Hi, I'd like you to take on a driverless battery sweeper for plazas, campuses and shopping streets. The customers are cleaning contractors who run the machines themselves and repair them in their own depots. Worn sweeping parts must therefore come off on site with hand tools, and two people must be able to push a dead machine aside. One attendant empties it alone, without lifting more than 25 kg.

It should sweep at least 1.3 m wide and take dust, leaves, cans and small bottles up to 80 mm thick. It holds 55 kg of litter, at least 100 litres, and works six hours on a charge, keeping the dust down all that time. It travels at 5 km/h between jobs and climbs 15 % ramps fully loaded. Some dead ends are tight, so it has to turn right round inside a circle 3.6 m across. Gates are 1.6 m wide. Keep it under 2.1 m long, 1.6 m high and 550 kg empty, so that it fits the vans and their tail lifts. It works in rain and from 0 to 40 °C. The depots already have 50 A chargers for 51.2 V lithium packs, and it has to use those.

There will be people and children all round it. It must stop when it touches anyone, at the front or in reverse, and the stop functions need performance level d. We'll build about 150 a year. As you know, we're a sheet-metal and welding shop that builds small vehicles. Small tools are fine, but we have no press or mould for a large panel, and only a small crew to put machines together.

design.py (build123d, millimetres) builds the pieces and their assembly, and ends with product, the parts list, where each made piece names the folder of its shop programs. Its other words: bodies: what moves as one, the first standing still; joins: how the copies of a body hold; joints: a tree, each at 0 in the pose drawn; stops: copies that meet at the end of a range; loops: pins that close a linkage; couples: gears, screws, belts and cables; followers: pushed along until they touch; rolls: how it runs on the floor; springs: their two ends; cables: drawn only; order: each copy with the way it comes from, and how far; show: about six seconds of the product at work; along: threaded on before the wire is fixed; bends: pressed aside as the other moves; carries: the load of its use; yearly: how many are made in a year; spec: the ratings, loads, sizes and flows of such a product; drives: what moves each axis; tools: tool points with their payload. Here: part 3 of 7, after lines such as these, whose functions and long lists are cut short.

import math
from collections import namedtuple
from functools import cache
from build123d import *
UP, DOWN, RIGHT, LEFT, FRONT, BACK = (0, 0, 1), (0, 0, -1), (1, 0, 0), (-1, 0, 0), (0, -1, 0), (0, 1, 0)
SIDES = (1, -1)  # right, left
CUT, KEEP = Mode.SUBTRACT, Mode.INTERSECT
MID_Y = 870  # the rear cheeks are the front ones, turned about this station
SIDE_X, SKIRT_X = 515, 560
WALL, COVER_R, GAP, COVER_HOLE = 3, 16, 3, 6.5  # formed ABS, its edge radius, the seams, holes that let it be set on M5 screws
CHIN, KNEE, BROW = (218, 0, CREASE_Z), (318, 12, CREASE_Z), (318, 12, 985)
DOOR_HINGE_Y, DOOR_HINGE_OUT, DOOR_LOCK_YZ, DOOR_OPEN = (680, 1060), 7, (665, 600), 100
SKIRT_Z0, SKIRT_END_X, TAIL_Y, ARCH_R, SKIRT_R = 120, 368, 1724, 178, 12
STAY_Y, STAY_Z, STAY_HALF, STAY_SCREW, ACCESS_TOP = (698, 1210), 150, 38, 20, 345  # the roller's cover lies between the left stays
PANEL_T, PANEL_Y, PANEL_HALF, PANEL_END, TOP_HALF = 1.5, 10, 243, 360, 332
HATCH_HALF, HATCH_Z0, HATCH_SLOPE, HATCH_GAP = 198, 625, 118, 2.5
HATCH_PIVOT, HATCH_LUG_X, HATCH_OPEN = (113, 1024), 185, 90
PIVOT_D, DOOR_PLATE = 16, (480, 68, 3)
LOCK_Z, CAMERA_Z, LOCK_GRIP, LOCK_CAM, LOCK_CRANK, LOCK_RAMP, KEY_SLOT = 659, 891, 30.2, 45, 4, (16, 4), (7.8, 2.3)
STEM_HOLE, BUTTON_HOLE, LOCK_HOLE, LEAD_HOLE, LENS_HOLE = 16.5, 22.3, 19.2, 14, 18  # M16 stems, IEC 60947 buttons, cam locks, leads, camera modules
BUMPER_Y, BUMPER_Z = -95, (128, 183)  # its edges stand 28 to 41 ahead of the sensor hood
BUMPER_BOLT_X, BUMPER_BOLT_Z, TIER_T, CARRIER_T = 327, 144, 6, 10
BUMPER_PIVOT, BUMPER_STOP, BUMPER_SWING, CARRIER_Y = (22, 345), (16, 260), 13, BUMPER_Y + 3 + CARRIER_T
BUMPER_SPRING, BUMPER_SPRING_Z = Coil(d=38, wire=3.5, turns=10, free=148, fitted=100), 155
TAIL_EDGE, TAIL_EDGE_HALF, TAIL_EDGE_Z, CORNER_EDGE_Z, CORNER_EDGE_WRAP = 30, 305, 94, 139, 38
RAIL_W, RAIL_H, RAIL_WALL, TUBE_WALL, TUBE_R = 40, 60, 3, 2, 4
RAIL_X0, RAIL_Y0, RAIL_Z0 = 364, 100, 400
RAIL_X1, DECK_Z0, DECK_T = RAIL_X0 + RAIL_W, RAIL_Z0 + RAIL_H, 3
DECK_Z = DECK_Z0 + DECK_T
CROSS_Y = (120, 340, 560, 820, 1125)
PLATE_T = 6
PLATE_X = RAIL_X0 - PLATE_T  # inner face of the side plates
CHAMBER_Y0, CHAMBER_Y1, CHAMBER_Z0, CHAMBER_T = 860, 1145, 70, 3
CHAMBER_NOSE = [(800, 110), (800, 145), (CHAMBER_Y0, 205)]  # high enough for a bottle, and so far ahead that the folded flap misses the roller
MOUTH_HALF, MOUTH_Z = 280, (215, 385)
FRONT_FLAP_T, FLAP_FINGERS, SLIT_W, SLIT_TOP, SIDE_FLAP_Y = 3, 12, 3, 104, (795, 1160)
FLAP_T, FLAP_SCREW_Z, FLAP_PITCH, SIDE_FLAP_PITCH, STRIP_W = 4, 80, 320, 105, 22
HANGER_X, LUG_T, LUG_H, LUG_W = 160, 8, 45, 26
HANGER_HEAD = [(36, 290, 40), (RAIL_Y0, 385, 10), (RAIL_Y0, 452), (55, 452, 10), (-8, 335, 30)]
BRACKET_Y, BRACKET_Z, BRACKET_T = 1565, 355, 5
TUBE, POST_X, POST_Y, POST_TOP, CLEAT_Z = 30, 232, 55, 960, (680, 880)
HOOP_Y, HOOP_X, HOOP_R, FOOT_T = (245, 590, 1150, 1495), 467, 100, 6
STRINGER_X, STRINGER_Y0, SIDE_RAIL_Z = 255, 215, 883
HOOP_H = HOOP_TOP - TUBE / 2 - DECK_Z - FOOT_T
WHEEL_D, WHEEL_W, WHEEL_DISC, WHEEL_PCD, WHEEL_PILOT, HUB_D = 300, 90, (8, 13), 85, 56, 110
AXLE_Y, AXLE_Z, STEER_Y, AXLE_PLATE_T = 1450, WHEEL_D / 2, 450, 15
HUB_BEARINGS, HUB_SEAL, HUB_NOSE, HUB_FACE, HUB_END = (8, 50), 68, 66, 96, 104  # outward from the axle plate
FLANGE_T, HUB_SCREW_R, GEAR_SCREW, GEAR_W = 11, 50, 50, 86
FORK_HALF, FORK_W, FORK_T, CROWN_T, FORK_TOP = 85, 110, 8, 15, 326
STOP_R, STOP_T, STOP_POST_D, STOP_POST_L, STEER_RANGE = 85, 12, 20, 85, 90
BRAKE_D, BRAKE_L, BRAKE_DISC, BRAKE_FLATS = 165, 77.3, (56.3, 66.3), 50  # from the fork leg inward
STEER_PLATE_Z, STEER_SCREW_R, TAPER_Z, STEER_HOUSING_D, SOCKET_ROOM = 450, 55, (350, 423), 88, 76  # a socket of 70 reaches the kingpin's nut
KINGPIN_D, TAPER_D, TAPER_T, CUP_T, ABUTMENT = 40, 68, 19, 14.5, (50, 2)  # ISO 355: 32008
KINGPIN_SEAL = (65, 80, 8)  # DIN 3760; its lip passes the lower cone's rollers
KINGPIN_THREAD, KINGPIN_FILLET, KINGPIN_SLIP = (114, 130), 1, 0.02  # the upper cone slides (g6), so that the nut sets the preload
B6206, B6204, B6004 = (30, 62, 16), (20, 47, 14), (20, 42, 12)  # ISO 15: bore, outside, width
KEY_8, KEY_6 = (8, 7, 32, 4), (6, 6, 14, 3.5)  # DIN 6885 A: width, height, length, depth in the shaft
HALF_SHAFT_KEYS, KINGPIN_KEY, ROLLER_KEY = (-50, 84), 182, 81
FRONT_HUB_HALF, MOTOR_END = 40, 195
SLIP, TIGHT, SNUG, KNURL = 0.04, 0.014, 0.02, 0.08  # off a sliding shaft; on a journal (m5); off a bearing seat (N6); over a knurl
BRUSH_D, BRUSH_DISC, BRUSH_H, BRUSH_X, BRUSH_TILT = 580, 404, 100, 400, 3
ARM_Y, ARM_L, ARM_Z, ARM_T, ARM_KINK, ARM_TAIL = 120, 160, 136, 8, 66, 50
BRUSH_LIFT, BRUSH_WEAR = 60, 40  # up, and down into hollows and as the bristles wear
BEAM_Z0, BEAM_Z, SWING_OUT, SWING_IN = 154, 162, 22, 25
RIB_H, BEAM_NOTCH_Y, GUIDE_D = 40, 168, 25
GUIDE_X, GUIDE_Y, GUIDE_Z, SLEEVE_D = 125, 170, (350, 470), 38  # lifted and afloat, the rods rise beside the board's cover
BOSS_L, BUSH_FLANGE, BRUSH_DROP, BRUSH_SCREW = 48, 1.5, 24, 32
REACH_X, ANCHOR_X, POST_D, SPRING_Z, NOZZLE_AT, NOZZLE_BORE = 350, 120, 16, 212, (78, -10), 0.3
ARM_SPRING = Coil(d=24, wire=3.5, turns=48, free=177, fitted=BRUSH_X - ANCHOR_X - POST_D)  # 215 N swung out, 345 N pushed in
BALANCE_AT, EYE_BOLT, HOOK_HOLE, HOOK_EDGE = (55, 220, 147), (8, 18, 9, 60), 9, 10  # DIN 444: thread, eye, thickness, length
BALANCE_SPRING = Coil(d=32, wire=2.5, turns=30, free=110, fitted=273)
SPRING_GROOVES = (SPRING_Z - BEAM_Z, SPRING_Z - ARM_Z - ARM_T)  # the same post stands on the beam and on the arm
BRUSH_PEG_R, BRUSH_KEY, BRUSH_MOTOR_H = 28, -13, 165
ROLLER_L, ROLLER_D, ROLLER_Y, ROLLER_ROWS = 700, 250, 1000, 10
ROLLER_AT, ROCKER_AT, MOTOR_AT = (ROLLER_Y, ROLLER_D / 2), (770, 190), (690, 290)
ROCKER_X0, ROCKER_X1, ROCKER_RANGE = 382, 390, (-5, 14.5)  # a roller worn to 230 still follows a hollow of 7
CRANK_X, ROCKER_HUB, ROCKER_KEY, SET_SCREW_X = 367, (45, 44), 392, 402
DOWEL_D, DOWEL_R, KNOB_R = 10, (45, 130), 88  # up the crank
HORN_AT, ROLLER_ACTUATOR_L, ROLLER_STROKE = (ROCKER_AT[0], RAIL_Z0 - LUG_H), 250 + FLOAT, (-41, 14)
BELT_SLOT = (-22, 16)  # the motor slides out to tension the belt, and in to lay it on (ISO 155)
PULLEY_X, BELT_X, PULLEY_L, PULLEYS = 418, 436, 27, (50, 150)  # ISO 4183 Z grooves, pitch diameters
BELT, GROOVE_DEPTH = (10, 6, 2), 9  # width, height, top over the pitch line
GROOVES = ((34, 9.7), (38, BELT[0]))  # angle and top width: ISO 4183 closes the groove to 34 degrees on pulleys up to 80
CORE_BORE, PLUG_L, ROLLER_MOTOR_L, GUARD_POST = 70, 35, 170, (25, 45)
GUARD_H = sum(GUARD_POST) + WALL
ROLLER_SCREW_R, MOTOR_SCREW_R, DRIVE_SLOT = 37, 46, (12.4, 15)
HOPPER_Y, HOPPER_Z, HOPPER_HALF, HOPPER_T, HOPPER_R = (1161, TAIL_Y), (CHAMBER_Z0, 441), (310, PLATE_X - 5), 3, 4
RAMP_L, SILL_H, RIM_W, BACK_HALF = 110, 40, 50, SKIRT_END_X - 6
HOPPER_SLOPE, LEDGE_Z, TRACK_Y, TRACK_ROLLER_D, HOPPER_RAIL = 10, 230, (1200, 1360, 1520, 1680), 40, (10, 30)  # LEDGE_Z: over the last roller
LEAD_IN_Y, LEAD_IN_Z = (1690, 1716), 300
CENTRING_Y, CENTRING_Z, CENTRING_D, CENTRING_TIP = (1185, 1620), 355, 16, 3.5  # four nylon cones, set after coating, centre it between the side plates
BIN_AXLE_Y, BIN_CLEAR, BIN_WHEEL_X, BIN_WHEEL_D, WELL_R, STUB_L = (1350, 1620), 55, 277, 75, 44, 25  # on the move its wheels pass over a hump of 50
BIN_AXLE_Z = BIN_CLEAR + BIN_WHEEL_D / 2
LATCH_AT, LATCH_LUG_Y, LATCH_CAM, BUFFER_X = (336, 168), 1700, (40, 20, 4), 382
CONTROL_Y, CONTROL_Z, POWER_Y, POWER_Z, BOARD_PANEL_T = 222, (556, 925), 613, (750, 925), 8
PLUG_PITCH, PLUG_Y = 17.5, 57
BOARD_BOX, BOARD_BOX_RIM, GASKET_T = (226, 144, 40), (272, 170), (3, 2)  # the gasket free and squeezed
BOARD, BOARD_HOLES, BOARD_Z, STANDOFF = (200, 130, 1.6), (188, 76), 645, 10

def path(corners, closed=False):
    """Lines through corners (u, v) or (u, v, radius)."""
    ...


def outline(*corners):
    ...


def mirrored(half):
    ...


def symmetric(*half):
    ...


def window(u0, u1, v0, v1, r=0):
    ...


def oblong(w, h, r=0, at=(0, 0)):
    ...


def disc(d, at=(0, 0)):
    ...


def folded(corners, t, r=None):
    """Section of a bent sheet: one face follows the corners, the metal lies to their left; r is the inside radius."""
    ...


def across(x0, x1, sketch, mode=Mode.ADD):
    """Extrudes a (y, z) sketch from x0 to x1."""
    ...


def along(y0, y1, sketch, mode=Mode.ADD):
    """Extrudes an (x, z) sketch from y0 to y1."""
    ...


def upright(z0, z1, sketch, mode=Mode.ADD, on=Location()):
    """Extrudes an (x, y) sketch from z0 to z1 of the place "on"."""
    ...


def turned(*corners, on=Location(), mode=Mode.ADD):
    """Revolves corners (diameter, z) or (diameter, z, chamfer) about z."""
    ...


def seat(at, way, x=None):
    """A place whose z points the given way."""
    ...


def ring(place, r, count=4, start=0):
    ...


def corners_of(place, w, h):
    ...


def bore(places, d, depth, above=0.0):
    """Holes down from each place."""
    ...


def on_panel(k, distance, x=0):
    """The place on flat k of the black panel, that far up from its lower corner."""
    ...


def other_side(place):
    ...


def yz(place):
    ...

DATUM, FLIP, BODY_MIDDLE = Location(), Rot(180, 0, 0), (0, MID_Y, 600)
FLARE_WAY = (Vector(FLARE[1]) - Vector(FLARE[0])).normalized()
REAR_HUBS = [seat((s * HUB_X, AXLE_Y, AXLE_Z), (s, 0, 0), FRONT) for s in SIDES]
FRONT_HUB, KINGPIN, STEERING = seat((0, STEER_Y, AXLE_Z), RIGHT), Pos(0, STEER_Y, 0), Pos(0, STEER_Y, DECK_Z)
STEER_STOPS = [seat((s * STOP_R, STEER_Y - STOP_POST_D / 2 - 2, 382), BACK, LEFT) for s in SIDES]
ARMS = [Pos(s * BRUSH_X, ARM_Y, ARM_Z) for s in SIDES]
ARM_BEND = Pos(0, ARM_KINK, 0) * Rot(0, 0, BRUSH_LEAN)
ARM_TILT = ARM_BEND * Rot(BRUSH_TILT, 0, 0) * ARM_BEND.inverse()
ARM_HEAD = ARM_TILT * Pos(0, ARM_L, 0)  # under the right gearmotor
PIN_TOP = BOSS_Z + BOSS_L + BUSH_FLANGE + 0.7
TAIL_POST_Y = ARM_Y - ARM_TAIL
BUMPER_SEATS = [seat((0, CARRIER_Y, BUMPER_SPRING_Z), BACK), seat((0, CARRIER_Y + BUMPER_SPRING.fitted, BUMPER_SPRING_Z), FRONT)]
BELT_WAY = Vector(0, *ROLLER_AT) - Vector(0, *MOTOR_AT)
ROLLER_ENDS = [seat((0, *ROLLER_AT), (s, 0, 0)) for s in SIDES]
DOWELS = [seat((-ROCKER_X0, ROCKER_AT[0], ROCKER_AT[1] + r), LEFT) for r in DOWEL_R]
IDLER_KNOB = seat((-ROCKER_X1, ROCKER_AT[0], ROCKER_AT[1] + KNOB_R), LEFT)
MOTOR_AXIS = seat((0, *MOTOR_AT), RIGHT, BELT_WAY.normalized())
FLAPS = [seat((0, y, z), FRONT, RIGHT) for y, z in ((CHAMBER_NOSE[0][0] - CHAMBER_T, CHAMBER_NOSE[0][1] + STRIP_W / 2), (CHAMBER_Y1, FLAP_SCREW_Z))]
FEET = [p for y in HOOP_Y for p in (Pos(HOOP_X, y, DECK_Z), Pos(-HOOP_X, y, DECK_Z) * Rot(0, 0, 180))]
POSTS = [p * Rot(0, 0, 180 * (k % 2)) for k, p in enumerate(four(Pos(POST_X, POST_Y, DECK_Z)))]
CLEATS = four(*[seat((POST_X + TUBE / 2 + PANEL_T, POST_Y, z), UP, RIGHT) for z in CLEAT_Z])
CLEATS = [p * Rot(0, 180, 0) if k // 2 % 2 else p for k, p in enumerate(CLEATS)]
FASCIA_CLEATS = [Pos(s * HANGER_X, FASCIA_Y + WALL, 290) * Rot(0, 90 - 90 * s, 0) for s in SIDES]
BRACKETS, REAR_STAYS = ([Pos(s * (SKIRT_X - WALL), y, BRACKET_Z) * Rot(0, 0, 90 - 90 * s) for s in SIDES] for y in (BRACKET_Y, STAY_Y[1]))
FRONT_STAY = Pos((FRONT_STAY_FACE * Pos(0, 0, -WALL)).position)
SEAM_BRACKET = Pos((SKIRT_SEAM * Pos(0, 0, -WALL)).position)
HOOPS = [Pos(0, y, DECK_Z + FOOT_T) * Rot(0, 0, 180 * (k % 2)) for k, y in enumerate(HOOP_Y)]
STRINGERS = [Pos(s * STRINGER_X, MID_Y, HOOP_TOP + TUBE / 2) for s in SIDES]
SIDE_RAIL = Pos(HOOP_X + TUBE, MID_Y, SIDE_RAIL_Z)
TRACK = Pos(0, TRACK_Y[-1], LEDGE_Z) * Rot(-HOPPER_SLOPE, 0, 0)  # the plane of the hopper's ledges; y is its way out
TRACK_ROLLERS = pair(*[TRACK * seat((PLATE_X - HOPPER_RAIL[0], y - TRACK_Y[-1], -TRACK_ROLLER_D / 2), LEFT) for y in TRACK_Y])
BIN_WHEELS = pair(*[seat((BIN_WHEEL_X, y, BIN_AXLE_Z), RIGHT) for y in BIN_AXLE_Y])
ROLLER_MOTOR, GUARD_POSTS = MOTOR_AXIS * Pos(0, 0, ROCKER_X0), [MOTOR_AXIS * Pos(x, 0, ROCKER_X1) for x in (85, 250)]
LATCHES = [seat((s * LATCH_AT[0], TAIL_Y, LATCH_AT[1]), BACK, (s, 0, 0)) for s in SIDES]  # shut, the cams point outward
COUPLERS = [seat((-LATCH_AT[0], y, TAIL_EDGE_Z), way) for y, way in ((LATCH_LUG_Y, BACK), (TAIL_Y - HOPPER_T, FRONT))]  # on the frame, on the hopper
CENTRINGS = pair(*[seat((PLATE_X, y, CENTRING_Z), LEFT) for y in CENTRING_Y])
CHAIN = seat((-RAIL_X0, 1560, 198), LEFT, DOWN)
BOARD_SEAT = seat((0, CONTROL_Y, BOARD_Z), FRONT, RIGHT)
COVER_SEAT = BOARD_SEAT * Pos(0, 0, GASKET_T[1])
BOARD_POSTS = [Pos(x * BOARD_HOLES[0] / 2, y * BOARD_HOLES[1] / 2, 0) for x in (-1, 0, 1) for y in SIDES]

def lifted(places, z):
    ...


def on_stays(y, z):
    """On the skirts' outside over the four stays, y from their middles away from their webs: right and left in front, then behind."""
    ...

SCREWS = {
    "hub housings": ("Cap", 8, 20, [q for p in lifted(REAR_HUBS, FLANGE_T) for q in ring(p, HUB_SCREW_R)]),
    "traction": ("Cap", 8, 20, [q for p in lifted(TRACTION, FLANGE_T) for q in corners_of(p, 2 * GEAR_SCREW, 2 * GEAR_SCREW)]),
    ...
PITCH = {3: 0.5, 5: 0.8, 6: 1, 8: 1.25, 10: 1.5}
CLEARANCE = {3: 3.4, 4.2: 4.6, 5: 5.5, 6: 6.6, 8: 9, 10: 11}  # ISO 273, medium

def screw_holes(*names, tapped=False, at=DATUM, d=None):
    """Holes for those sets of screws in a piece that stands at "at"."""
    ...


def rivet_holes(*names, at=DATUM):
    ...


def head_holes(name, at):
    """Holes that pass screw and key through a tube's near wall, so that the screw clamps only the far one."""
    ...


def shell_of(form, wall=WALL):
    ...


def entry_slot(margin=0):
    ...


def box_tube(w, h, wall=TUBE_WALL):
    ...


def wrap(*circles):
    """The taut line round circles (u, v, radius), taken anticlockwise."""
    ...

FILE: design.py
def make_side_plate():
    top, w, end = RAIL_Z0 + 40, RAIL_W / 2 + 1, 2 * MID_Y - RAIL_Y0
    with BuildPart() as plate:
        across(PLATE_X, RAIL_X0, outline((735, 160, 20), (790, CHAMBER_Z0, 10), (1172, CHAMBER_Z0, 5), (1172, 225, 15), (1520, 225, 15),
                                         (1540, 185, 10), (end, 185, 10), (end, top, 5),
                                         (CROSS_Y[4] + w, top), (CROSS_Y[4] + w, RAIL_Z0), (CROSS_Y[4] - w, RAIL_Z0), (CROSS_Y[4] - w, top),
                                         (CROSS_Y[3] + w, top), (CROSS_Y[3] + w, RAIL_Z0), (795, RAIL_Z0), (795, 300, 20), (735, 215, 20)))
        across(PLATE_X, RAIL_X0, disc(ROLLER_D + 14, ROLLER_AT), CUT)
        across(PLATE_X, RAIL_X0, disc(36.3, ROCKER_AT), CUT)
        for y in (1210, 1420):
            across(PLATE_X, RAIL_X0, window(y, y + 180, 330, 385, 20), CUT)
        screw_holes("drive door", tapped=True)
        bore(TRACK_ROLLERS[:3], CLEARANCE[10], HOPPER_RAIL[0] + PLATE_T)  # room for the stub axles' tips
        bore([other_side(CHAIN)], 6, PLATE_T)
        bore(CENTRINGS[:2], CENTRING_D, PLATE_T)
    return plate.part


def make_axle_plate():
    top = DECK_Z0 - 12 - AXLE_Z
    with BuildPart() as plate:
        upright(-AXLE_PLATE_T, 0, symmetric((70, -70, 20), (80, top, 6)))
        bore([DATUM], 76.3, AXLE_PLATE_T)
        bore(ring(DATUM, HUB_SCREW_R) + corners_of(DATUM, 2 * GEAR_SCREW, 2 * GEAR_SCREW), 8, AXLE_PLATE_T)
    return plate.part


def make_steering_plate():
    at, t = KINGPIN * Pos(0, 0, STEER_PLATE_Z), DECK_Z0 - STEER_PLATE_Z
    with BuildPart() as plate:
        upright(0, t, oblong(240, CROSS_Y[2] - CROSS_Y[1] - RAIL_W, 5))
        upright(0, t, disc(STEER_HOUSING_D + 0.3), CUT)
        screw_holes("steering gear", "steering housing", tapped=True, at=at)
    return plate.part


def make_steering_stop():
    with BuildPart() as stop:
        upright(-STOP_T, 0, symmetric((17, -18, 5), (17, STEER_PLATE_Z - STEER_STOPS[0].position.Z)))
        bore([DATUM], 12, STOP_T)  # M12 x 1 for the proximity switch
    return stop.part


def make_chamber_hood():
    roof = RAIL_Z0 - CHAMBER_T - 2
    with BuildPart() as hood:
        across(-PLATE_X, PLATE_X, folded([*CHAMBER_NOSE, (CHAMBER_Y0, 285), (955, roof), (CHAMBER_Y1, roof)], CHAMBER_T))
        screw_holes("front flap")
    return hood.part


def make_chamber_back():
    with BuildPart() as back:
        along(CHAMBER_Y1, CHAMBER_Y1 + CHAMBER_T, window(-PLATE_X, PLATE_X, CHAMBER_Z0, DECK_Z0))
        along(CHAMBER_Y1, CHAMBER_Y1 + CHAMBER_T, window(-MOUTH_HALF, MOUTH_HALF, *MOUTH_Z, 20), CUT)
        screw_holes("rear flap")
    return back.part


def make_hopper_rail():
    t, h = HOPPER_RAIL
    ends = [(TRACK_Y[0] - TRACK_Y[-1] - 20, -1), (50, -1), (50, 1), (TRACK_Y[0] - TRACK_Y[-1] - 20, 1)]
    with BuildPart() as rail:
        across(0, t, outline(*[yz(TRACK * Pos(0, y, (s * h - TRACK_ROLLER_D) / 2)) for y, s in ends]))
        split(bisect_by=Plane.XZ.offset(-LATCH_LUG_Y - 8))
        for place in TRACK_ROLLERS[:len(TRACK_Y)]:
            across(0, t, disc(8, yz(place)), CUT)
    return rail.part


def make_latch_lug():
    """The latch's cam bears on its front; its foot faces the hopper's coupler."""
    x, outer, top, low, high = LATCH_AT[0], BUFFER_X + 14, LEDGE_Z - 10, TAIL_EDGE_Z - 20, TAIL_EDGE_Z + 20
    with BuildPart() as lug:
        along(-LUG_T / 2, LUG_T / 2, outline((x - 18, low, 8), (outer, low, 20), (outer, top, 20), (PLATE_X, top), (PLATE_X, high, 6), (x - 18, high, 8)))
        for d, at in ((STEM_HOLE, (x, TAIL_EDGE_Z)), (6, (BUFFER_X, CORNER_EDGE_Z))):
            along(-LUG_T / 2, LUG_T / 2, disc(d, at), CUT)
    return lug.part

def make_hopper_guide():
    """Leads the hopper in between the side plates."""
    end, (y0, y1), outer = 2 * MID_Y - RAIL_Y0, LEAD_IN_Y, RAIL_X0 + 20
    with BuildPart() as guide:
        upright(-LUG_T / 2, LUG_T / 2, outline((PLATE_X, end), (RAIL_X0, end), (RAIL_X0, end - 40), (outer, end - 40, 10), (outer, y1, 3), (SKIRT_END_X + 1, y1, 3),
                                               (PLATE_X, y0, 20)))
    return guide.part


def make_battery_hook():
    """A pack's rear foot slides under it."""
    with BuildPart() as hook:
        across(-LUG_T / 2, LUG_T / 2, outline((1, 0), (42, 0), (42, 22, 10), (-18, 22, 4), (-18, 10), (-10, 6.3), (1, 6.3)))
    return hook.part


def make_actuator_lug():
    with BuildPart() as lug:
        upright(-LUG_T, 0, outline((LUG_H, -LUG_W / 2), (LUG_H, LUG_W / 2), (-LUG_W / 2, LUG_W / 2, 12), (-LUG_W / 2, -LUG_W / 2, 12)))
        bore([DATUM], 8, LUG_T)
    return lug.part


def make_guide_plate():
    with BuildPart() as plate:
        upright(-PLATE_T, 0, symmetric((32, RAIL_Y0 + 10 - GUIDE_Y, 3), (32, 32, 24)))
        bore([DATUM], SLEEVE_D + 0.3, PLATE_T)
    return plate.part


def bush_tube(d, length):
    turned((d + 3, 0, 0.5), (SLEEVE_D, 0, 1), (SLEEVE_D, length, 1), (d + 3, length, 0.5))


def make_guide_sleeve():
    with BuildPart() as sleeve:
        bush_tube(GUIDE_D, GUIDE_Z[1] - GUIDE_Z[0])
    return sleeve.part


def make_pivot_boss():
    with BuildPart() as boss:
        turned((28, -PLATE_T - 1, 0.5), (36, -PLATE_T - 1, 0.5), (36, 0), (46, 0, 0.5), (46, 16, 1), (28, 16, 0.5))
    return boss.part


def make_bumper_hanger():
    with BuildPart() as hanger:
        across(0, LUG_T, outline((10, 126, 5), (36, 126, 5), *HANGER_HEAD, (-8, 230, 30)))
        screw_holes("fascia cleats", tapped=True, at=Pos(HANGER_X, 0, 0))
        for at in (BUMPER_PIVOT, BUMPER_STOP):
            across(0, LUG_T, disc(8, at), CUT)
    return hanger.part


def make_bumper_cheek():
    """Carries the outer ends of both pins; it is welded on jig pins through its hanger."""
    low = BUMPER_STOP[1] - 20
    with BuildPart() as cheek:
        across(0, PLATE_T, outline((HANGER_HEAD[0][0], low, 15), *HANGER_HEAD, (HANGER_HEAD[-1][0], low, 15)))
        for at in (BUMPER_PIVOT, BUMPER_STOP):
            across(0, PLATE_T, disc(10.2, at), CUT)
    return cheek.part


def make_bumper_arm():
    """Its slot ends the swing both ways."""
    pivot = Vector(BUMPER_PIVOT)
    pushed = pivot + (Vector(BUMPER_STOP) - pivot).rotate(Axis.Z, -BUMPER_SWING)
    short = (pushed - Vector(BUMPER_STOP)).normalized() * 0.9
    low, high = BUMPER_Z[0] + 6, BUMPER_Z[1] - 8
    with BuildPart() as arm:
        across(0, LUG_T, outline((CARRIER_Y, low), (0, low, 20), (33, 255, 40), (42, 366, 16), (6, 366, 16), (-18, 275, 20), (-16, high, 15), (CARRIER_Y, high)))
        across(0, LUG_T, disc(10.2, BUMPER_PIVOT), CUT)
        across(0, LUG_T, Face(wrap(*[(p.X, p.Y, 6) for p in (Vector(BUMPER_STOP) + short, pushed - short)])), CUT)
    return arm.part


def make_spring_bar():
    y = BUMPER_SEATS[1].position.Y
    with BuildPart() as bar:
        along(y, y + CARRIER_T, oblong(2 * HANGER_X, BUMPER_SPRING.d + 2, at=(0, BUMPER_SPRING_Z)))
        screw_holes("bumper spring", tapped=True)
    return bar.part


def make_bumper_carrier():
    with BuildPart() as carrier:
        along(CARRIER_Y - CARRIER_T, CARRIER_Y, window(-BUMPER_BOLT_X - 15, BUMPER_BOLT_X + 15, BUMPER_Z[0] + 2, BUMPER_Z[1] - 4, 3))
        screw_holes("bumper", "bumper spring", tapped=True)
    return carrier.part


def skirt_bracket(reach, half, slope=0.0, drop=0):
    """Origin on the skirt's inner face; the web rises to the rail. A stay drops on down the skirt."""
    low = -22 - drop
    heel = [(-22, low), (-27, 0, 15)] if drop else [(-40, low, 10)]
    with BuildPart() as bracket:
        upright(low, 90, folded([(-reach, -half), (-half * slope, -half), (half * slope, half)], BRACKET_T))
        along(-half, half + 1, outline((9, low), *heel, (-reach, 50), (-reach, 90), (30 - reach, 90, 5), (-40 + 25 * bool(drop), 22, 10), (9, 22)), KEEP)
    return bracket.part


def stay_holes(at):
    screw_holes("stays", tapped=True, at=at)
    bore([at.inverse() * p for p in on_stays(STAY_SCREW, SCREWS["roller cover"][3][0].position.Z)], 6, 12)


def make_rear_stay():
    with BuildPart() as stay:
        add(skirt_bracket(SKIRT_X - WALL - RAIL_X1, STAY_HALF, drop=BRACKET_Z - STAY_Z))
        stay_holes(REAR_STAYS[0])
    return stay.part


@cache
def make_right_front_stay():
    with BuildPart() as stay:
        add(skirt_bracket(FRONT_STAY.position.X - RAIL_X1, STAY_HALF, FLARE_WAY.X / FLARE_WAY.Y, BRACKET_Z - STAY_Z))
        stay_holes(FRONT_STAY)
    return stay.part


def make_left_front_stay():
    with BuildPart() as stay:
        add(make_right_front_stay().mirror(Plane.YZ))
    return stay.part


def make_skirt_bracket():
    with BuildPart() as bracket:
        add(skirt_bracket(SKIRT_X - WALL - RAIL_X1, 22))
        screw_holes("skirts", tapped=True, at=BRACKETS[0])
    return bracket.part


@cache
def make_right_seam_bracket():
    with BuildPart() as bracket:
        add(skirt_bracket(SEAM_BRACKET.position.X - RAIL_X1, 38, FLARE_WAY.X / FLARE_WAY.Y))
        screw_holes("fascia", "skirt noses", tapped=True, at=SEAM_BRACKET)
    return bracket.part


def make_left_seam_bracket():
    with BuildPart() as bracket:
        add(make_right_seam_bracket().mirror(Plane.YZ))
    return bracket.part


def make_post():
    with BuildPart() as post:
        upright(0, POST_TOP - DECK_Z, box_tube(TUBE, TUBE, RAIL_WALL))
        screw_holes("cleats", at=POSTS[0])
        head_holes("cleats", POSTS[0])
    return post.part


def make_hatch_striker():
    with BuildPart() as striker:
        along(POST_Y - TUBE / 2, POST_Y - TUBE / 2 + 3, oblong(2 * POST_X - TUBE, 30, at=(0, LOCK_Z - LOCK_CAM - 6)))
    return striker.part


def make_hinge_arm():
    with BuildPart() as arm:
        across(0, PLATE_T, Face(wrap((POST_Y, POST_TOP - 26, 12), (*HATCH_PIVOT, 12))))
        across(0, PLATE_T, disc(PIVOT_D, HATCH_PIVOT), CUT)
    return arm.part


def make_hatch_lug():
    y, z = HATCH_PIVOT
    roots = [yz(on_panel(3, d) * Pos(0, 0, -PANEL_T)) for d in (HATCH_SLOPE - 10, 58)]
    with BuildPart() as lug:
        across(0, BRACKET_T, outline(*roots, (y - 6, z - 16, 8), (y + 16, z - 6, 8)))
        across(0, BRACKET_T, disc(9, HATCH_PIVOT), CUT)
    return lug.part


def make_cheek_cleat():
    x, slope = CLEATS[0].position.X, KNEE[1] / (KNEE[0] - CHIN[0])
    y = (x - CHIN[0]) * slope + WALL * math.hypot(1, slope) - POST_Y
    with BuildPart() as cleat:
        upright(-20, 20, folded([(0, 14), (0, y), (50, y + 50 * slope)], 3))
        rivet_holes("cleats", at=CLEATS[0])
    return cleat.part


def make_fascia_cleat():
    with BuildPart() as cleat:
        upright(-20, 20, folded([(-60, 0), (0, 0), (0, 60)], 3))
        screw_holes("fascia cleats", at=FASCIA_CLEATS[0])
    return cleat.part


def make_hoop():
    line = Plane.XZ * path(mirrored([(HOOP_X, HOOP_H, HOOP_R), (HOOP_X, 0)]))
    with BuildPart() as hoop:
        sweep(Pos(-HOOP_X, 0, 0) * box_tube(TUBE, TUBE), line)
        rivet_holes("control panel", at=HOOPS[0])
    return hoop.part


def make_hoop_foot():
    with BuildPart() as foot:
        upright(0, FOOT_T, window(-56, 17, -29, 29, 5))
        upright(0, FOOT_T, disc(9), CUT)  # vent for welding
        screw_holes("feet", at=FEET[0])
    return foot.part


def make_stringer():
    with BuildPart() as stringer:
        along(STRINGER_Y0 - MID_Y, MID_Y - STRINGER_Y0, box_tube(TUBE, TUBE))
        rivet_holes("panel tops", "top cover", "roof feet", at=STRINGERS[0])
    return stringer.part


def make_side_rail():
    half = MID_Y - HOOP_Y[0] + TUBE / 2
    with BuildPart() as rail:
        along(-half, half, box_tube(TUBE, TUBE))
        rivet_holes("cheeks", "shoulders", "hinges", at=SIDE_RAIL)
    return rail.part


def make_door_striker():
    y, z = DOOR_LOCK_YZ
    with BuildPart() as striker:
        across(HOOP_X + TUBE / 2, HOOP_X + TUBE / 2 + 3, window(HOOP_Y[1] - 6, y - LOCK_CAM + 10, z - 16, z + 16, 3))
    return striker.part


def make_control_panel():
    half = HOOP_X + TUBE / 2
    with BuildPart() as panel:
        along(CONTROL_Y, CONTROL_Y + BOARD_PANEL_T, window(-half, half, *CONTROL_Z, 8))
        screw_holes("control panel", d=COVER_HOLE)
        screw_holes("control units", "board cover", tapped=True)
        bore([BOARD_SEAT * p for p in BOARD_POSTS], 3, BOARD_PANEL_T)
    return panel.part


def make_power_panel():
    half = HOOP_X + TUBE / 2 - 1
    with BuildPart() as panel:
        along(POWER_Y - BOARD_PANEL_T, POWER_Y, window(-half, half, *POWER_Z, 8))
        screw_holes("power panel", d=COVER_HOLE)
        screw_holes("power units", tapped=True)
    return panel.part


def make_controller_board():
    with BuildPart() as board:
        upright(0, BOARD[2], oblong(*BOARD[:2]))
        bore(lifted(BOARD_POSTS, BOARD[2]), 3.2, BOARD[2])
    return board.part


@cache
def tray_form(size, inset):
    """An upturned tray on a wide flange."""
    (w, h, depth), lean = size, 3
    wall = inset / math.cos(math.radians(lean))
    with BuildPart() as form:
        with BuildSketch():
            RectangleRounded(w - 2 * wall, h - 2 * wall, 12 - inset)
        extrude(amount=depth - inset, taper=lean)
        fillet(form.edges().group_by(Axis.Z)[-1], 5.5 - inset)
        upright(-10, WALL - inset, oblong(w + 70, h + 70))
        fillet(form.faces().filter_by(Plane.XY).sort_by(Axis.Z)[1].inner_wires()[0].edges(), 3 + inset)
    return form.part


def entry_slots():
    return [Pos(0, s * PLUG_Y, BOARD_BOX[2]) for s in SIDES]


def make_board_cover():
    with BuildPart() as cover:
        shell_of(lambda inset: tray_form(BOARD_BOX, inset))
        upright(0, BOARD_BOX[2], oblong(*BOARD_BOX_RIM), KEEP)
        for place in entry_slots():
            upright(-WALL - 1, 0, entry_slot(), CUT, on=place)
        screw_holes("board cover", at=COVER_SEAT)
    return cover.part


def make_board_gasket():
    with BuildPart() as gasket:
        upright(0, GASKET_T[0], oblong(*BOARD_BOX_RIM, 3) - oblong(*BOARD_BOX[:2], 12))
        screw_holes("board cover", at=BOARD_SEAT)
    return gasket.part


# ======== Wheels and steering ========

def key_seat(d, key, z):
    return seat((d / 2 - key[3], 0, z), RIGHT, UP)


def keyway(d, key, z):
    across(d / 2 - key[3], d / 2, Face(wrap((0, z - (key[2] - key[0]) / 2, key[0] / 2), (0, z + (key[2] - key[0]) / 2, key[0] / 2))), CUT)


def hub_keyway(d, key, z0, z1):
    upright(z0, z1, window(0, d / 2 - key[3] + key[1] + 0.3, -key[0] / 2, key[0] / 2), CUT)


def end_thread(place, d, depth):
    """A tapped blind hole, with the tap drill's run-on and point."""
    core = d - PITCH[d]
    turned((0, 0), (d, 0), (d, -depth), (core, -depth), (core, -depth - 4), (0, -depth - 4 - 0.3 * core), on=place, mode=CUT)


def make_hub_housing():
    seat_d, (inner, outer), end = B6206[1] - SNUG, HUB_BEARINGS, HUB_SEAL + 8
    with BuildPart() as housing:
        turned((seat_d, -5, 1), (76, -5, 0.8), (76, 0), (124, 0, 0.5), (124, FLANGE_T, 1), (78, FLANGE_T), (78, end, 1.5), (seat_d, end, 0.8),
               (seat_d, outer), (55, outer), (55, inner + B6206[2]), (seat_d, inner + B6206[2]))
        screw_holes("hub housings", at=REAR_HUBS[0])
    return housing.part


def make_half_shaft():
    d, journal, end = 25 - SLIP, B6206[0] + TIGHT, HUB_END - 1.5
    with BuildPart() as shaft:
        turned((0, -92), (d, -92, 1), (d, 2), (38, 2, 0.5), (38, HUB_BEARINGS[0], 0.5), (journal, HUB_BEARINGS[0]), (journal, HUB_NOSE - 1, 0.8),
               (d, HUB_NOSE - 1), (d, end, 0.8), (0, end))
        for z in HALF_SHAFT_KEYS:
            keyway(25, KEY_8, z)
        end_thread(Pos(0, 0, end), 10, 18)
    return shaft.part


def make_rear_hub():
    with BuildPart() as hub:
        turned((25, HUB_NOSE, 0.5), (40, HUB_NOSE, 1), (40, HUB_FACE - 12), (HUB_D, HUB_FACE - 12, 1), (HUB_D, HUB_FACE, 1), (WHEEL_PILOT, HUB_FACE),
               (WHEEL_PILOT, HUB_END, 1), (25, HUB_END, 0.5))
        hub_keyway(25, KEY_8, HUB_NOSE, HUB_END)
        screw_holes("wheels", tapped=True, at=REAR_HUBS[0])
    return hub.part


def spacer(bore_d, d, length):
    with BuildPart() as sleeve:
        turned((bore_d, 0, 0.5), (d, 0, 0.5), (d, length, 0.5), (bore_d, length, 0.5))
    return sleeve.part


def make_rear_spacer():
    return spacer(30.2, 38, HUB_BEARINGS[1] - HUB_BEARINGS[0] - B6206[2])


def make_front_spacer():
    return spacer(20.2, 26, 2 * (FRONT_HUB_HALF - B6004[2]))


def make_fork_spacer():
    return spacer(20.2, 26, FORK_HALF - FRONT_HUB_HALF)


def make_idler_spacer():
    return spacer(20.2, 28, PULLEY_L)


def make_front_hub():
    end, seat_d, face = FRONT_HUB_HALF, B6004[1] - SNUG, WHEEL_DISC[0]
    with BuildPart() as hub:
        turned((seat_d, -end, 0.8), (WHEEL_PILOT, -end, 1), (WHEEL_PILOT, face - 12), (HUB_D, face - 12, 1), (HUB_D, face, 1), (WHEEL_PILOT, face),
               (WHEEL_PILOT, end, 1), (seat_d, end, 0.8), (seat_d, end - B6004[2]), (37, end - B6004[2]), (37, B6004[2] - end), (seat_d, B6004[2] - end))
        upright(-end, BRAKE_DISC[1] + 3 - FORK_HALF, disc(HUB_D) - oblong(BRAKE_FLATS, BRAKE_FLATS), CUT)  # four flats drive the brake's disc
        screw_holes("wheels", tapped=True, at=FRONT_HUB)
    return hub.part


def make_front_axle():
    half, d = FORK_HALF + FORK_T, B6004[0] - 0.02
    with BuildPart() as axle:
        turned((0, -half - 6), (30, -half - 6, 1), (30, -half, 0.5), (d, -half), (d, half - 0.5, 1), (0, half - 0.5))
        end_thread(Pos(0, 0, half - 0.5), 10, 18)
    return axle.part


def make_fork_crown():
    y = FORK_W / 2
    with BuildPart() as crown:
        upright(FORK_TOP - CROWN_T, FORK_TOP, symmetric((FORK_HALF, -y), (FORK_HALF, y), (36, y, 10), (22, STOP_R + 25, 14)))  # the tail carries the stop post
        bore([Pos(0, 0, FORK_TOP)], KINGPIN_D + 0.3, CROWN_T)
        bore([Pos(0, STOP_R, FORK_TOP)], STOP_POST_D + 0.3, CROWN_T)
    return crown.part


def make_fork_leg():
    with BuildPart() as leg:
        across(0, FORK_T, symmetric((FORK_W / 2, AXLE_Z - 52, 18), (FORK_W / 2, FORK_TOP - 5)))
        across(0, FORK_T, disc(B6004[0] + 0.2, (0, AXLE_Z)), CUT)
        screw_holes("front brake", at=KINGPIN * Pos(-FORK_HALF - FORK_T, 0, 0))
    return leg.part


def kingpin_blank(root):
    """As turned; root: the chamfer that the lathe leaves between abutment and journal."""
    pin_d, collar, (t0, t1), d, top = KINGPIN_D, TAPER_Z[0] - FORK_TOP, KINGPIN_THREAD, 25 - SLIP, DECK_Z + GEAR_W - 2 - FORK_TOP
    land, (step_d, step) = KINGPIN_SEAL[0], ABUTMENT
    with BuildPart() as pin:
        turned((0, -CROWN_T), (pin_d, -CROWN_T, 2), (pin_d, 0), (land, 0, 0.5), (land, collar - step, 1.5), (step_d, collar - step), (step_d, collar, 0.5),
               (pin_d + TIGHT, collar, *root), (pin_d + TIGHT, t0), (pin_d, t0), (pin_d, t1, 1), (d, t1), (d, top, 1), (0, top))  # M40 x 1.5 for the shaft nut
        keyway(25, KEY_8, KINGPIN_KEY)
    return pin.part


def make_kingpin():
    with BuildPart() as pin:
        add(kingpin_blank(()))
        shoulder = pin.edges().filter_by(GeomType.CIRCLE).filter_by(lambda e: abs(e.arc_center.Z + FORK_TOP - TAPER_Z[0]) < 0.01)
        fillet(shoulder.sort_by(SortBy.RADIUS)[0], KINGPIN_FILLET)
        upright(TAPER_Z[0] + TAPER_T - FORK_TOP, KINGPIN_THREAD[0], disc(TAPER_D) - disc(KINGPIN_D - KINGPIN_SLIP), CUT)  # only the lower cone's seat is tight
    return pin.part


def make_stop_post():
    with BuildPart() as post:
        upright(0, STOP_POST_L, disc(STOP_POST_D))
    return post.part


def make_steering_housing():
    """Origin on the flange's face. Seats for two 32008 cups and a 65 x 80 seal."""
    low, lower, upper = TAPER_Z[0] - 12 - STEER_PLATE_Z, TAPER_Z[0] + TAPER_T - STEER_PLATE_Z, TAPER_Z[1] - STEER_PLATE_Z
    seat_d, d, (_, seal_d, seal_w) = TAPER_D - SNUG, STEER_HOUSING_D, KINGPIN_SEAL
    with BuildPart() as housing:
        turned((seal_d, low, 0.8), (d, low, 1), (d, -FLANGE_T), (132, -FLANGE_T, 1), (132, 0, 0.5), (d, 0), (d, 5, 0.8), (SOCKET_ROOM, 5, 1),
               (SOCKET_ROOM, upper + 17), (seat_d, upper + 17, 1), (seat_d, upper), (61, upper), (61, lower), (seat_d, lower),
               (seat_d, low + seal_w + 1, 0.8), (seal_d, low + seal_w + 1))
        screw_holes("steering housing", at=KINGPIN * Pos(0, 0, STEER_PLATE_Z))
    return housing.part


# ======== Side brush gear ========

def make_lift_beam():
    stop = BRUSH_X + ARM_TAIL * math.sin(math.radians(SWING_IN)) + POST_D / 2  # a finger meets the arm's post when a kerb pushes the brush in
    with BuildPart() as beam:
        upright(BEAM_Z0, BEAM_Z, symmetric((HANGER_X + 35, 55, 10), (HANGER_X + 60, 39, 10), (REACH_X + 12, 39, 6), (REACH_X + 12, ARM_Y - 30, 8),
                                           (stop, ARM_Y - 30, 5), (stop, TAIL_POST_Y - 8, 3), (BRUSH_X + 52, TAIL_POST_Y - 8, 10), (BRUSH_X + 52, ARM_Y + 30, 24),
                                           (GUIDE_X + 70, ARM_Y + 30, 30), (GUIDE_X + 25, GUIDE_Y + 26, 12), (GUIDE_X - 25, GUIDE_Y + 26, 12), (45, BEAM_NOTCH_Y, 12)))
        bore([Pos(s * BRUSH_X, ARM_Y, BEAM_Z) for s in SIDES], SLEEVE_D + 0.3, 10)
        screw_holes("guide rods")
        screw_holes("reach", tapped=True)
    return beam.part


def make_beam_rib():
    half = BRUSH_X - SLEEVE_D / 2 - 8
    with BuildPart() as rib:
        along(-PLATE_T / 2, PLATE_T / 2, symmetric((half, 0), (half, RIB_H / 2, 5), (GUIDE_X + 60, RIB_H)))
    return rib.part


def make_spring_ear():
    """Reaches back from under the beam to a balance spring's lower hook."""
    _, y, z = BALANCE_AT
    low, half = z - 2 * HOOK_EDGE - 2, BALANCE_SPRING.d / 2
    with BuildPart() as ear:
        across(-PLATE_T / 2, PLATE_T / 2, outline((ARM_Y, BEAM_Z0), (ARM_Y, z, 5), (BEAM_NOTCH_Y, low, 20), (y + half, low, 10), (y + half, z), (y - half - 8, z, 10),
                                                  (BEAM_NOTCH_Y, BEAM_Z0)))
        across(-PLATE_T / 2, PLATE_T / 2, disc(HOOK_HOLE, (y, z - HOOK_EDGE)), CUT)
    return ear.part


def make_guide_rod():
    length = GUIDE_Z[1] + 3 + BRUSH_WEAR - BEAM_Z
    with BuildPart() as rod:
        turned((0, 0), (GUIDE_D, 0, 0.5), (GUIDE_D, length, 1.5), (0, length))
        end_thread(FLIP, 10, 18)
    return rod.part


def make_arm_boss():
    with BuildPart() as boss:
        bush_tube(20, BOSS_L)
    return boss.part


@cache
def make_brush_arm():
    """The right one; an ear carries the spray nozzle."""
    (x, y), tilt = NOZZLE_AT, math.radians(BRUSH_TILT)
    waste = disc(800) - outline((16, -ARM_TAIL - 16, 10), (34, y - 16, 15), (x + 13, y - 13, 11), (x + 13, y + 13, 11), (46, y + 30, 15), (46, ARM_L + 46, 8),
                                (-46, ARM_L + 46, 8), (-46, -10, 15), (-16, -ARM_TAIL - 16, 10))
    with BuildPart() as sheet:
        across(-250, 250, folded([(-200, 0), (0, 0), (200 * math.cos(tilt), 200 * math.sin(tilt))], ARM_T, 10))
    with BuildPart() as arm:
        add(ARM_BEND * sheet.part)
        for s, face in zip(SIDES, (Location(), ARM_TILT)):  # each side of the bend is cut square to its face
            upright(-1, ARM_T + 1, waste - ARM_BEND * Pos(0, s * 500, 0) * oblong(1000, 1000), CUT, on=face)
        bore([Pos(0, 0, ARM_T)], 20.3, ARM_T)
        bore([Pos(x, y, ARM_T)], 12, ARM_T)  # M12 x 1
        bore([ARM_HEAD * Pos(0, 0, ARM_T)], 40.3, ARM_T)
        screw_holes("brush motors", tapped=True, at=ARMS[0])
    return arm.part


def make_left_brush_arm():
    with BuildPart() as arm:
        add(make_brush_arm().mirror(Plane.YZ))
    return arm.part


def make_arm_pin():
    with BuildPart() as pin:
        turned((0, 0), (20, 0, 2), (20, PIN_TOP, 0.8), (0, PIN_TOP))
        end_thread(Pos(0, 0, PIN_TOP), 8, 16)
    return pin.part


def make_spring_post():
    with BuildPart() as post:
        turned((0, 0), (POST_D, 0, 1), (POST_D, 76, 1), (0, 76))
        for z in SPRING_GROOVES:
            turned((POST_D - 3, z - 2), (POST_D, z - 2), (POST_D, z + 2), (POST_D - 3, z + 2), mode=CUT)
    return post.part


def coil_spring(coil):
    return plain_ring(coil.d - 2 * coil.wire, coil.d, 0, coil.fitted)


def make_arm_spring():
    return coil_spring(ARM_SPRING)


def make_balance_spring():
    return coil_spring(BALANCE_SPRING)


def make_bumper_spring():
    return coil_spring(BUMPER_SPRING)


def make_brush_hub():
    top = BRUSH_DROP - 2
    with BuildPart() as hub:
        turned((20, 0, 0.5), (80, 0, 0.5), (80, 7, 1), (38, 7), (38, top, 1), (20, top, 0.5))
        hub_keyway(20, KEY_6, 0, top)
        bore(ring(Pos(0, 0, 7), BRUSH_PEG_R, count=2, start=90), 11, 7)
    return hub.part


# ======== Roller gear ========

def rocker_holes():
    across(0, LUG_T, disc(42, ROLLER_AT), CUT)
    screw_holes("roller housings", tapped=True, at=Pos(ROCKER_X0, 0, 0))


def make_drive_rocker():
    with BuildPart() as rocker:
        across(0, LUG_T, Face(wrap((*yz(MOTOR_AXIS * Pos(BELT_SLOT[0], 0, 0)), 62), (*ROCKER_AT, 36), (*ROLLER_AT, 48))))
        across(0, LUG_T, disc(ROCKER_HUB[0] + 0.3, ROCKER_AT), CUT)
        rocker_holes()
        bore([Pos(-ROCKER_X0, 0, 0) * p for p in GUARD_POSTS], 5, LUG_T)
        for place, d in [(MOTOR_AXIS, 40.4), *[(p, CLEARANCE[8]) for p in SCREWS["roller motor"][3]]]:  # slots that tension the belt
            across(0, LUG_T, Face(wrap(*[(*yz(Pos(BELT_WAY.normalized() * x) * place), d / 2) for x in BELT_SLOT])), CUT)
    return rocker.part


def make_rocker_hub():
    """Keyed to the shaft; a set screw locks the key."""
    d, length = ROCKER_HUB
    with BuildPart() as hub:
        turned((25 + SNUG, 0, 0.5), (d, 0, 1), (d, length, 1), (25 + SNUG, length, 0.5))
        hub_keyway(25, KEY_8, 0, length)
        bore([seat((d / 2, 0, SET_SCREW_X - CRANK_X), RIGHT)], 8, 10)
    return hub.part


def make_lift_crank():
    """Welded to the shaft in a jig that sets it to the keyway."""
    t = ROCKER_X0 - CRANK_X
    with BuildPart() as crank:
        across(0, t, Face(wrap((*ROCKER_AT, 28), (*HORN_AT, 16))))
        for d, at in [(25.3, ROCKER_AT), (8, HORN_AT), (8, yz(IDLER_KNOB)), *[(DOWEL_D - SNUG, yz(p)) for p in DOWELS]]:
            across(0, t, disc(d, at), CUT)
    return crank.part


def make_idler_rocker():
    """Two dowels level it on the crank and a hand knob holds it, so that it comes off with its door and hub."""
    with BuildPart() as rocker:
        across(0, LUG_T, Face(wrap((*ROCKER_AT, 30), (*ROLLER_AT, 48))))
        across(0, LUG_T, Face(wrap((*ROCKER_AT, 30), (*yz(DOWELS[1]), 16))))
        rocker_holes()
        for d, place in [(CLEARANCE[8], IDLER_KNOB), *[(DOWEL_D + 2 * SLIP, p) for p in DOWELS]]:
            across(0, LUG_T, disc(d, yz(place)), CUT)
    return rocker.part


def make_rocker_shaft():
    with BuildPart() as shaft:
        turned((0, 5 - ROCKER_X0), (25, 5 - ROCKER_X0, 1), (25, CRANK_X + ROCKER_HUB[1] + 2, 1), (0, CRANK_X + ROCKER_HUB[1] + 2))
        keyway(25, KEY_8, ROCKER_KEY)
    return shaft.part


def make_roller_hub():
    """Origin on the roller's end; the slot takes the two lugs in its core."""
    neck, end, journal = ROCKER_X1 - ROLLER_L / 2, PULLEY_X + PULLEY_L - 1 - ROLLER_L / 2, B6204[0] + TIGHT
    step = PULLEY_X - 1 - ROLLER_L / 2
    with BuildPart() as hub:
        turned((0, -PLUG_L), (CORE_BORE - 0.4, -PLUG_L, 2), (CORE_BORE - 0.4, 0), (84, 0, 0.5), (84, 4, 0.5), (26, 4), (26, neck, 0.5), (journal, neck),
               (journal, step), (20 - SLIP, step), (20 - SLIP, end, 0.8), (0, end))
        upright(-PLUG_L, DRIVE_SLOT[1] - PLUG_L, oblong(80, DRIVE_SLOT[0]), CUT)
        keyway(20, KEY_6, ROLLER_KEY)
        end_thread(Pos(0, 0, end), 8, 16)
    return hub.part


def make_roller_housing():
    seat_d, depth = B6204[1] - SNUG, 2 * B6204[2]
    with BuildPart() as housing:
        turned((seat_d, 0, 0.8), (90, 0, 0.5), (90, 8, 1), (60, 8), (60, depth + 5, 1), (42, depth + 5, 0.5), (42, depth), (seat_d, depth))
        screw_holes("roller housings", at=ROLLER_ENDS[0] * Pos(0, 0, ROCKER_X1))
    return housing.part


def pulley(pitch_d, angle, wide):
    top, z, low = pitch_d + 2 * BELT[2], BELT_X - PULLEY_X, wide / 2 - GROOVE_DEPTH * math.tan(math.radians(angle / 2))
    with BuildPart() as wheel:
        turned((20, 0, 0.5), (32, 0, 2), (32, z - 9), (top, z - 9, 0.5), (top, PULLEY_L, 0.5), (20, PULLEY_L, 0.5))
        turned((top, z - wide / 2), (top, z + wide / 2), (top - 2 * GROOVE_DEPTH, z + low), (top - 2 * GROOVE_DEPTH, z - low), mode=CUT)
        hub_keyway(20, KEY_6, 0, PULLEY_L)
    return wheel.part


def make_motor_pulley():
    return pulley(PULLEYS[0], *GROOVES[0])


def make_roller_pulley():
    return pulley(PULLEYS[1], *GROOVES[1])


def guard_outline(inset):
    return Face(wrap((BELT_SLOT[0], 0, MOTOR_SCREW_R + 10 - inset), (BELT_WAY.length, 0, PULLEYS[1] / 2 + 14 - inset)))


@cache
def guard_form(inset):
    """Origin on the motor's axis, x toward the roller."""
    with BuildPart() as form:
        with BuildSketch(Plane.XY.offset(PULLEY_X - 8)):
            add(guard_outline(inset))
        extrude(amount=ROCKER_X1 + GUARD_H + WALL - inset - PULLEY_X + 8, taper=4)
        fillet(form.edges().group_by(Axis.Z)[-1], 10 - inset)
    return form.part

def make_belt_guard():
    with BuildPart() as guard:
        shell_of(guard_form)
        split(bisect_by=Plane.XY.offset(PULLEY_X + 1))
        screw_holes("belt guard", at=MOTOR_AXIS)
    return guard.part


def make_guard_back():
    with BuildPart() as back:
        upright(PULLEY_X - WALL, PULLEY_X, guard_outline(0))
        bore([Pos(BELT_WAY.length, 0, PULLEY_X)], 62, WALL)
        bore([MOTOR_AXIS.inverse() * p for p in GUARD_POSTS], CLEARANCE[5], 0, above=GUARD_H)
        for place, d in [(DATUM, 29), *[(p, 8) for p in ring(DATUM, MOTOR_SCREW_R, start=45)]]:  # the motor's shaft, and the key for its screws
            x, y, _ = place.position
            upright(PULLEY_X - WALL, PULLEY_X, Face(wrap(*[(x + end, y, d / 2) for end in BELT_SLOT])), CUT)
    return back.part


def make_chamber_door():
    arm = Vector(ROLLER_AT) - Vector(ROCKER_AT)
    ends = [Vector(ROCKER_AT) + arm.rotate(Axis.Z, a) for a in ROCKER_RANGE]
    with BuildPart() as door:
        across(0, CHAMBER_T, window(ROLLER_Y - 170, ROLLER_Y + 170, CHAMBER_Z0, 295, 8))
        across(0, CHAMBER_T, Face(wrap(*[(p.X, p.Y, 17) for p in ends])), CUT)
        screw_holes("drive door", at=Pos(RAIL_X0, 0, 0))
        screw_holes("side flaps", at=Pos(RAIL_X0, 0, 0))
    return door.part


def make_front_flap():
    """Its fingers fold back one by one, and let a can or a bottle of 90 under the hood's edge."""
    half, z = PLATE_X - 4, FLAPS[0].position.Z
    with BuildPart() as flap:
        upright(0, FRONT_FLAP_T, window(-half, half, 2 - z, STRIP_W / 2, 3))
        with Locations((0, -z, 0)), GridLocations(2 * half / FLAP_FINGERS, 0, FLAP_FINGERS - 1, 1):
            Box(SLIT_W, 2 * SLIT_TOP, 2 * FRONT_FLAP_T, mode=CUT)
        screw_holes("front flap", at=FLAPS[0])
    return flap.part


def make_flap():
    with BuildPart() as flap:
        upright(0, FLAP_T, window(4 - PLATE_X, PLATE_X - 4, 2 - FLAP_SCREW_Z, STRIP_W / 2, 3))
        with Locations((0, -FLAP_SCREW_Z, 0)), GridLocations(88, 0, 7, 1):
            Box(4, 100, 2 * FLAP_T, mode=CUT)  # slits let it ride over stones
        screw_holes("rear flap", at=FLAPS[1])
    return flap.part


def make_flap_strip():
    with BuildPart() as strip:
        upright(0, CHAMBER_T, oblong(2 * FLAP_PITCH + 50, STRIP_W, 3))
        screw_holes("front flap", at=FLAPS[0])
    return strip.part


def make_side_flap():
    with BuildPart() as flap:
        across(0, FLAP_T, window(*SIDE_FLAP_Y, 2, FLAP_SCREW_Z + STRIP_W / 2, 6))
        screw_holes("side flaps", at=Pos(RAIL_X0, 0, 0))
    return flap.part


def make_side_flap_strip():
    y0, y1 = SIDE_FLAP_Y
    with BuildPart() as strip:
        across(0, CHAMBER_T, oblong(y1 - y0 - 10, STRIP_W, 3, ((y0 + y1) / 2, FLAP_SCREW_Z)))
        screw_holes("side flaps", at=Pos(RAIL_X0, 0, 0))
    return strip.part


# ======== Hopper, filter box and water ========

def ledge_z(y):
    return LEDGE_Z + (TRACK_Y[-1] - y) * math.tan(math.radians(HOPPER_SLOPE))


def scoop_mouth(top):
    """x and z round the hopper's open front, which widens above the ledges."""
    z, wide = ledge_z(HOPPER_Y[0]), HOPPER_HALF[1] - RIM_W
    return mirrored([(MOUTH_HALF, MOUTH_Z[0], 20), (MOUTH_HALF, z + 15, 60), (wide, z + 65, 60), (wide, top)])


def scoop_top(front):
    """x and y round the hopper's open top."""
    wide = HOPPER_HALF[1] - RIM_W
    return mirrored([(wide, TAIL_Y - HOPPER_T - RIM_W, 36), (wide, front)])


def well_outline():
    """Round a wheel well, from its axle."""
    r, low = WELL_R + HOPPER_T, HOPPER_Z[0] - BIN_AXLE_Z
    return symmetric((r, low), (r, r, HOPPER_R + HOPPER_T))


def make_hopper_floor():
    """Its ramp ends at the sill."""
    y0, y1, low, half = HOPPER_Y[0] + HOPPER_T, TAIL_Y - HOPPER_T, HOPPER_Z[0], HOPPER_HALF[0] - HOPPER_T
    with BuildPart() as floor:
        across(-half, half, folded([(y0, MOUTH_Z[0] - HOPPER_T), (y0 + RAMP_L, low), (y1, low)], HOPPER_T, HOPPER_R))
        for place in BIN_WHEELS:
            upright(-LUG_T, half - BIN_WHEEL_X, well_outline(), CUT, on=place)
    return floor.part


@cache
def make_right_hopper_side():
    """Two bends make the sloping ledge. Its front corner is a skid for tipping."""
    y0, y1, (low, high), (narrow, wide) = HOPPER_Y[0] + HOPPER_T, TAIL_Y - HOPPER_T, HOPPER_Z, HOPPER_HALF
    with BuildPart() as sheet:
        along(-700, 200, folded([(narrow, -400), (narrow, 0), (wide, 0), (wide, 400)], HOPPER_T, HOPPER_R))
        bends, slope = (-HOPPER_R, HOPPER_R + HOPPER_T), math.radians(HOPPER_SLOPE)
        for y, z, beyond in zip((y0, y1), bends, (-700, 200)):  # the bends end square, which leaves a root gap for the weld
            across(0, wide, window((y - TRACK_Y[-1] - z * math.sin(slope)) / math.cos(slope), beyond, *bends), CUT)
    with BuildPart() as side:
        add(TRACK * sheet.part)
        across(0, wide, outline((y0, MOUTH_Z[0] - SILL_H), (y0 + RAMP_L - 8, low, 20), (y1, low), (y1, high - HOPPER_T), (y0, high - HOPPER_T)), KEEP)
        bore(BIN_WHEELS[:2], 18, 0, above=narrow - BIN_WHEEL_X)  # pass the stub axles
    return side.part


def make_left_hopper_side():
    with BuildPart() as side:
        add(make_right_hopper_side().mirror(Plane.YZ))
    return side.part


def make_hopper_front():
    """The face that meets the mouth seal."""
    (narrow, wide), top, ledge = HOPPER_HALF, HOPPER_Z[1], ledge_z(HOPPER_Y[0])
    with BuildPart() as front:
        along(HOPPER_Y[0], HOPPER_Y[0] + HOPPER_T, symmetric((narrow, MOUTH_Z[0] - SILL_H), (narrow, ledge, HOPPER_R), (wide, ledge, HOPPER_R), (wide, top)))
        along(HOPPER_Y[0], HOPPER_Y[0] + HOPPER_T, outline(*scoop_mouth(top)), CUT)
    return front.part


def make_hopper_rim():
    """The face that meets the top seal."""
    y0, wide, top = HOPPER_Y[0] + HOPPER_T, HOPPER_HALF[1], HOPPER_Z[1]
    with BuildPart() as rim:
        upright(top - HOPPER_T, top, window(-wide, wide, y0, TAIL_Y - HOPPER_T) - outline(*scoop_top(y0)))
    return rim.part


def make_hopper_back():
    with BuildPart() as back:
        along(TAIL_Y - HOPPER_T, TAIL_Y, window(-BACK_HALF, BACK_HALF, *HOPPER_Z, 6))
        bore(LATCHES, BUTTON_HOLE, HOPPER_T)
        bore(COUPLERS[1:], STEM_HOLE, HOPPER_T)
        screw_holes("handles")
    return back.part


def make_wheel_well():
    with BuildPart() as well:
        upright(0, HOPPER_HALF[0] - HOPPER_T - BIN_WHEEL_X, folded(mirrored([(WELL_R, WELL_R), (WELL_R, HOPPER_Z[0] - BIN_AXLE_Z)]), HOPPER_T, HOPPER_R))
    return well.part


def make_wheel_plate():
    with BuildPart() as plate:
        upright(-LUG_T, 0, well_outline())
        bore([DATUM], 8, LUG_T)
    return plate.part
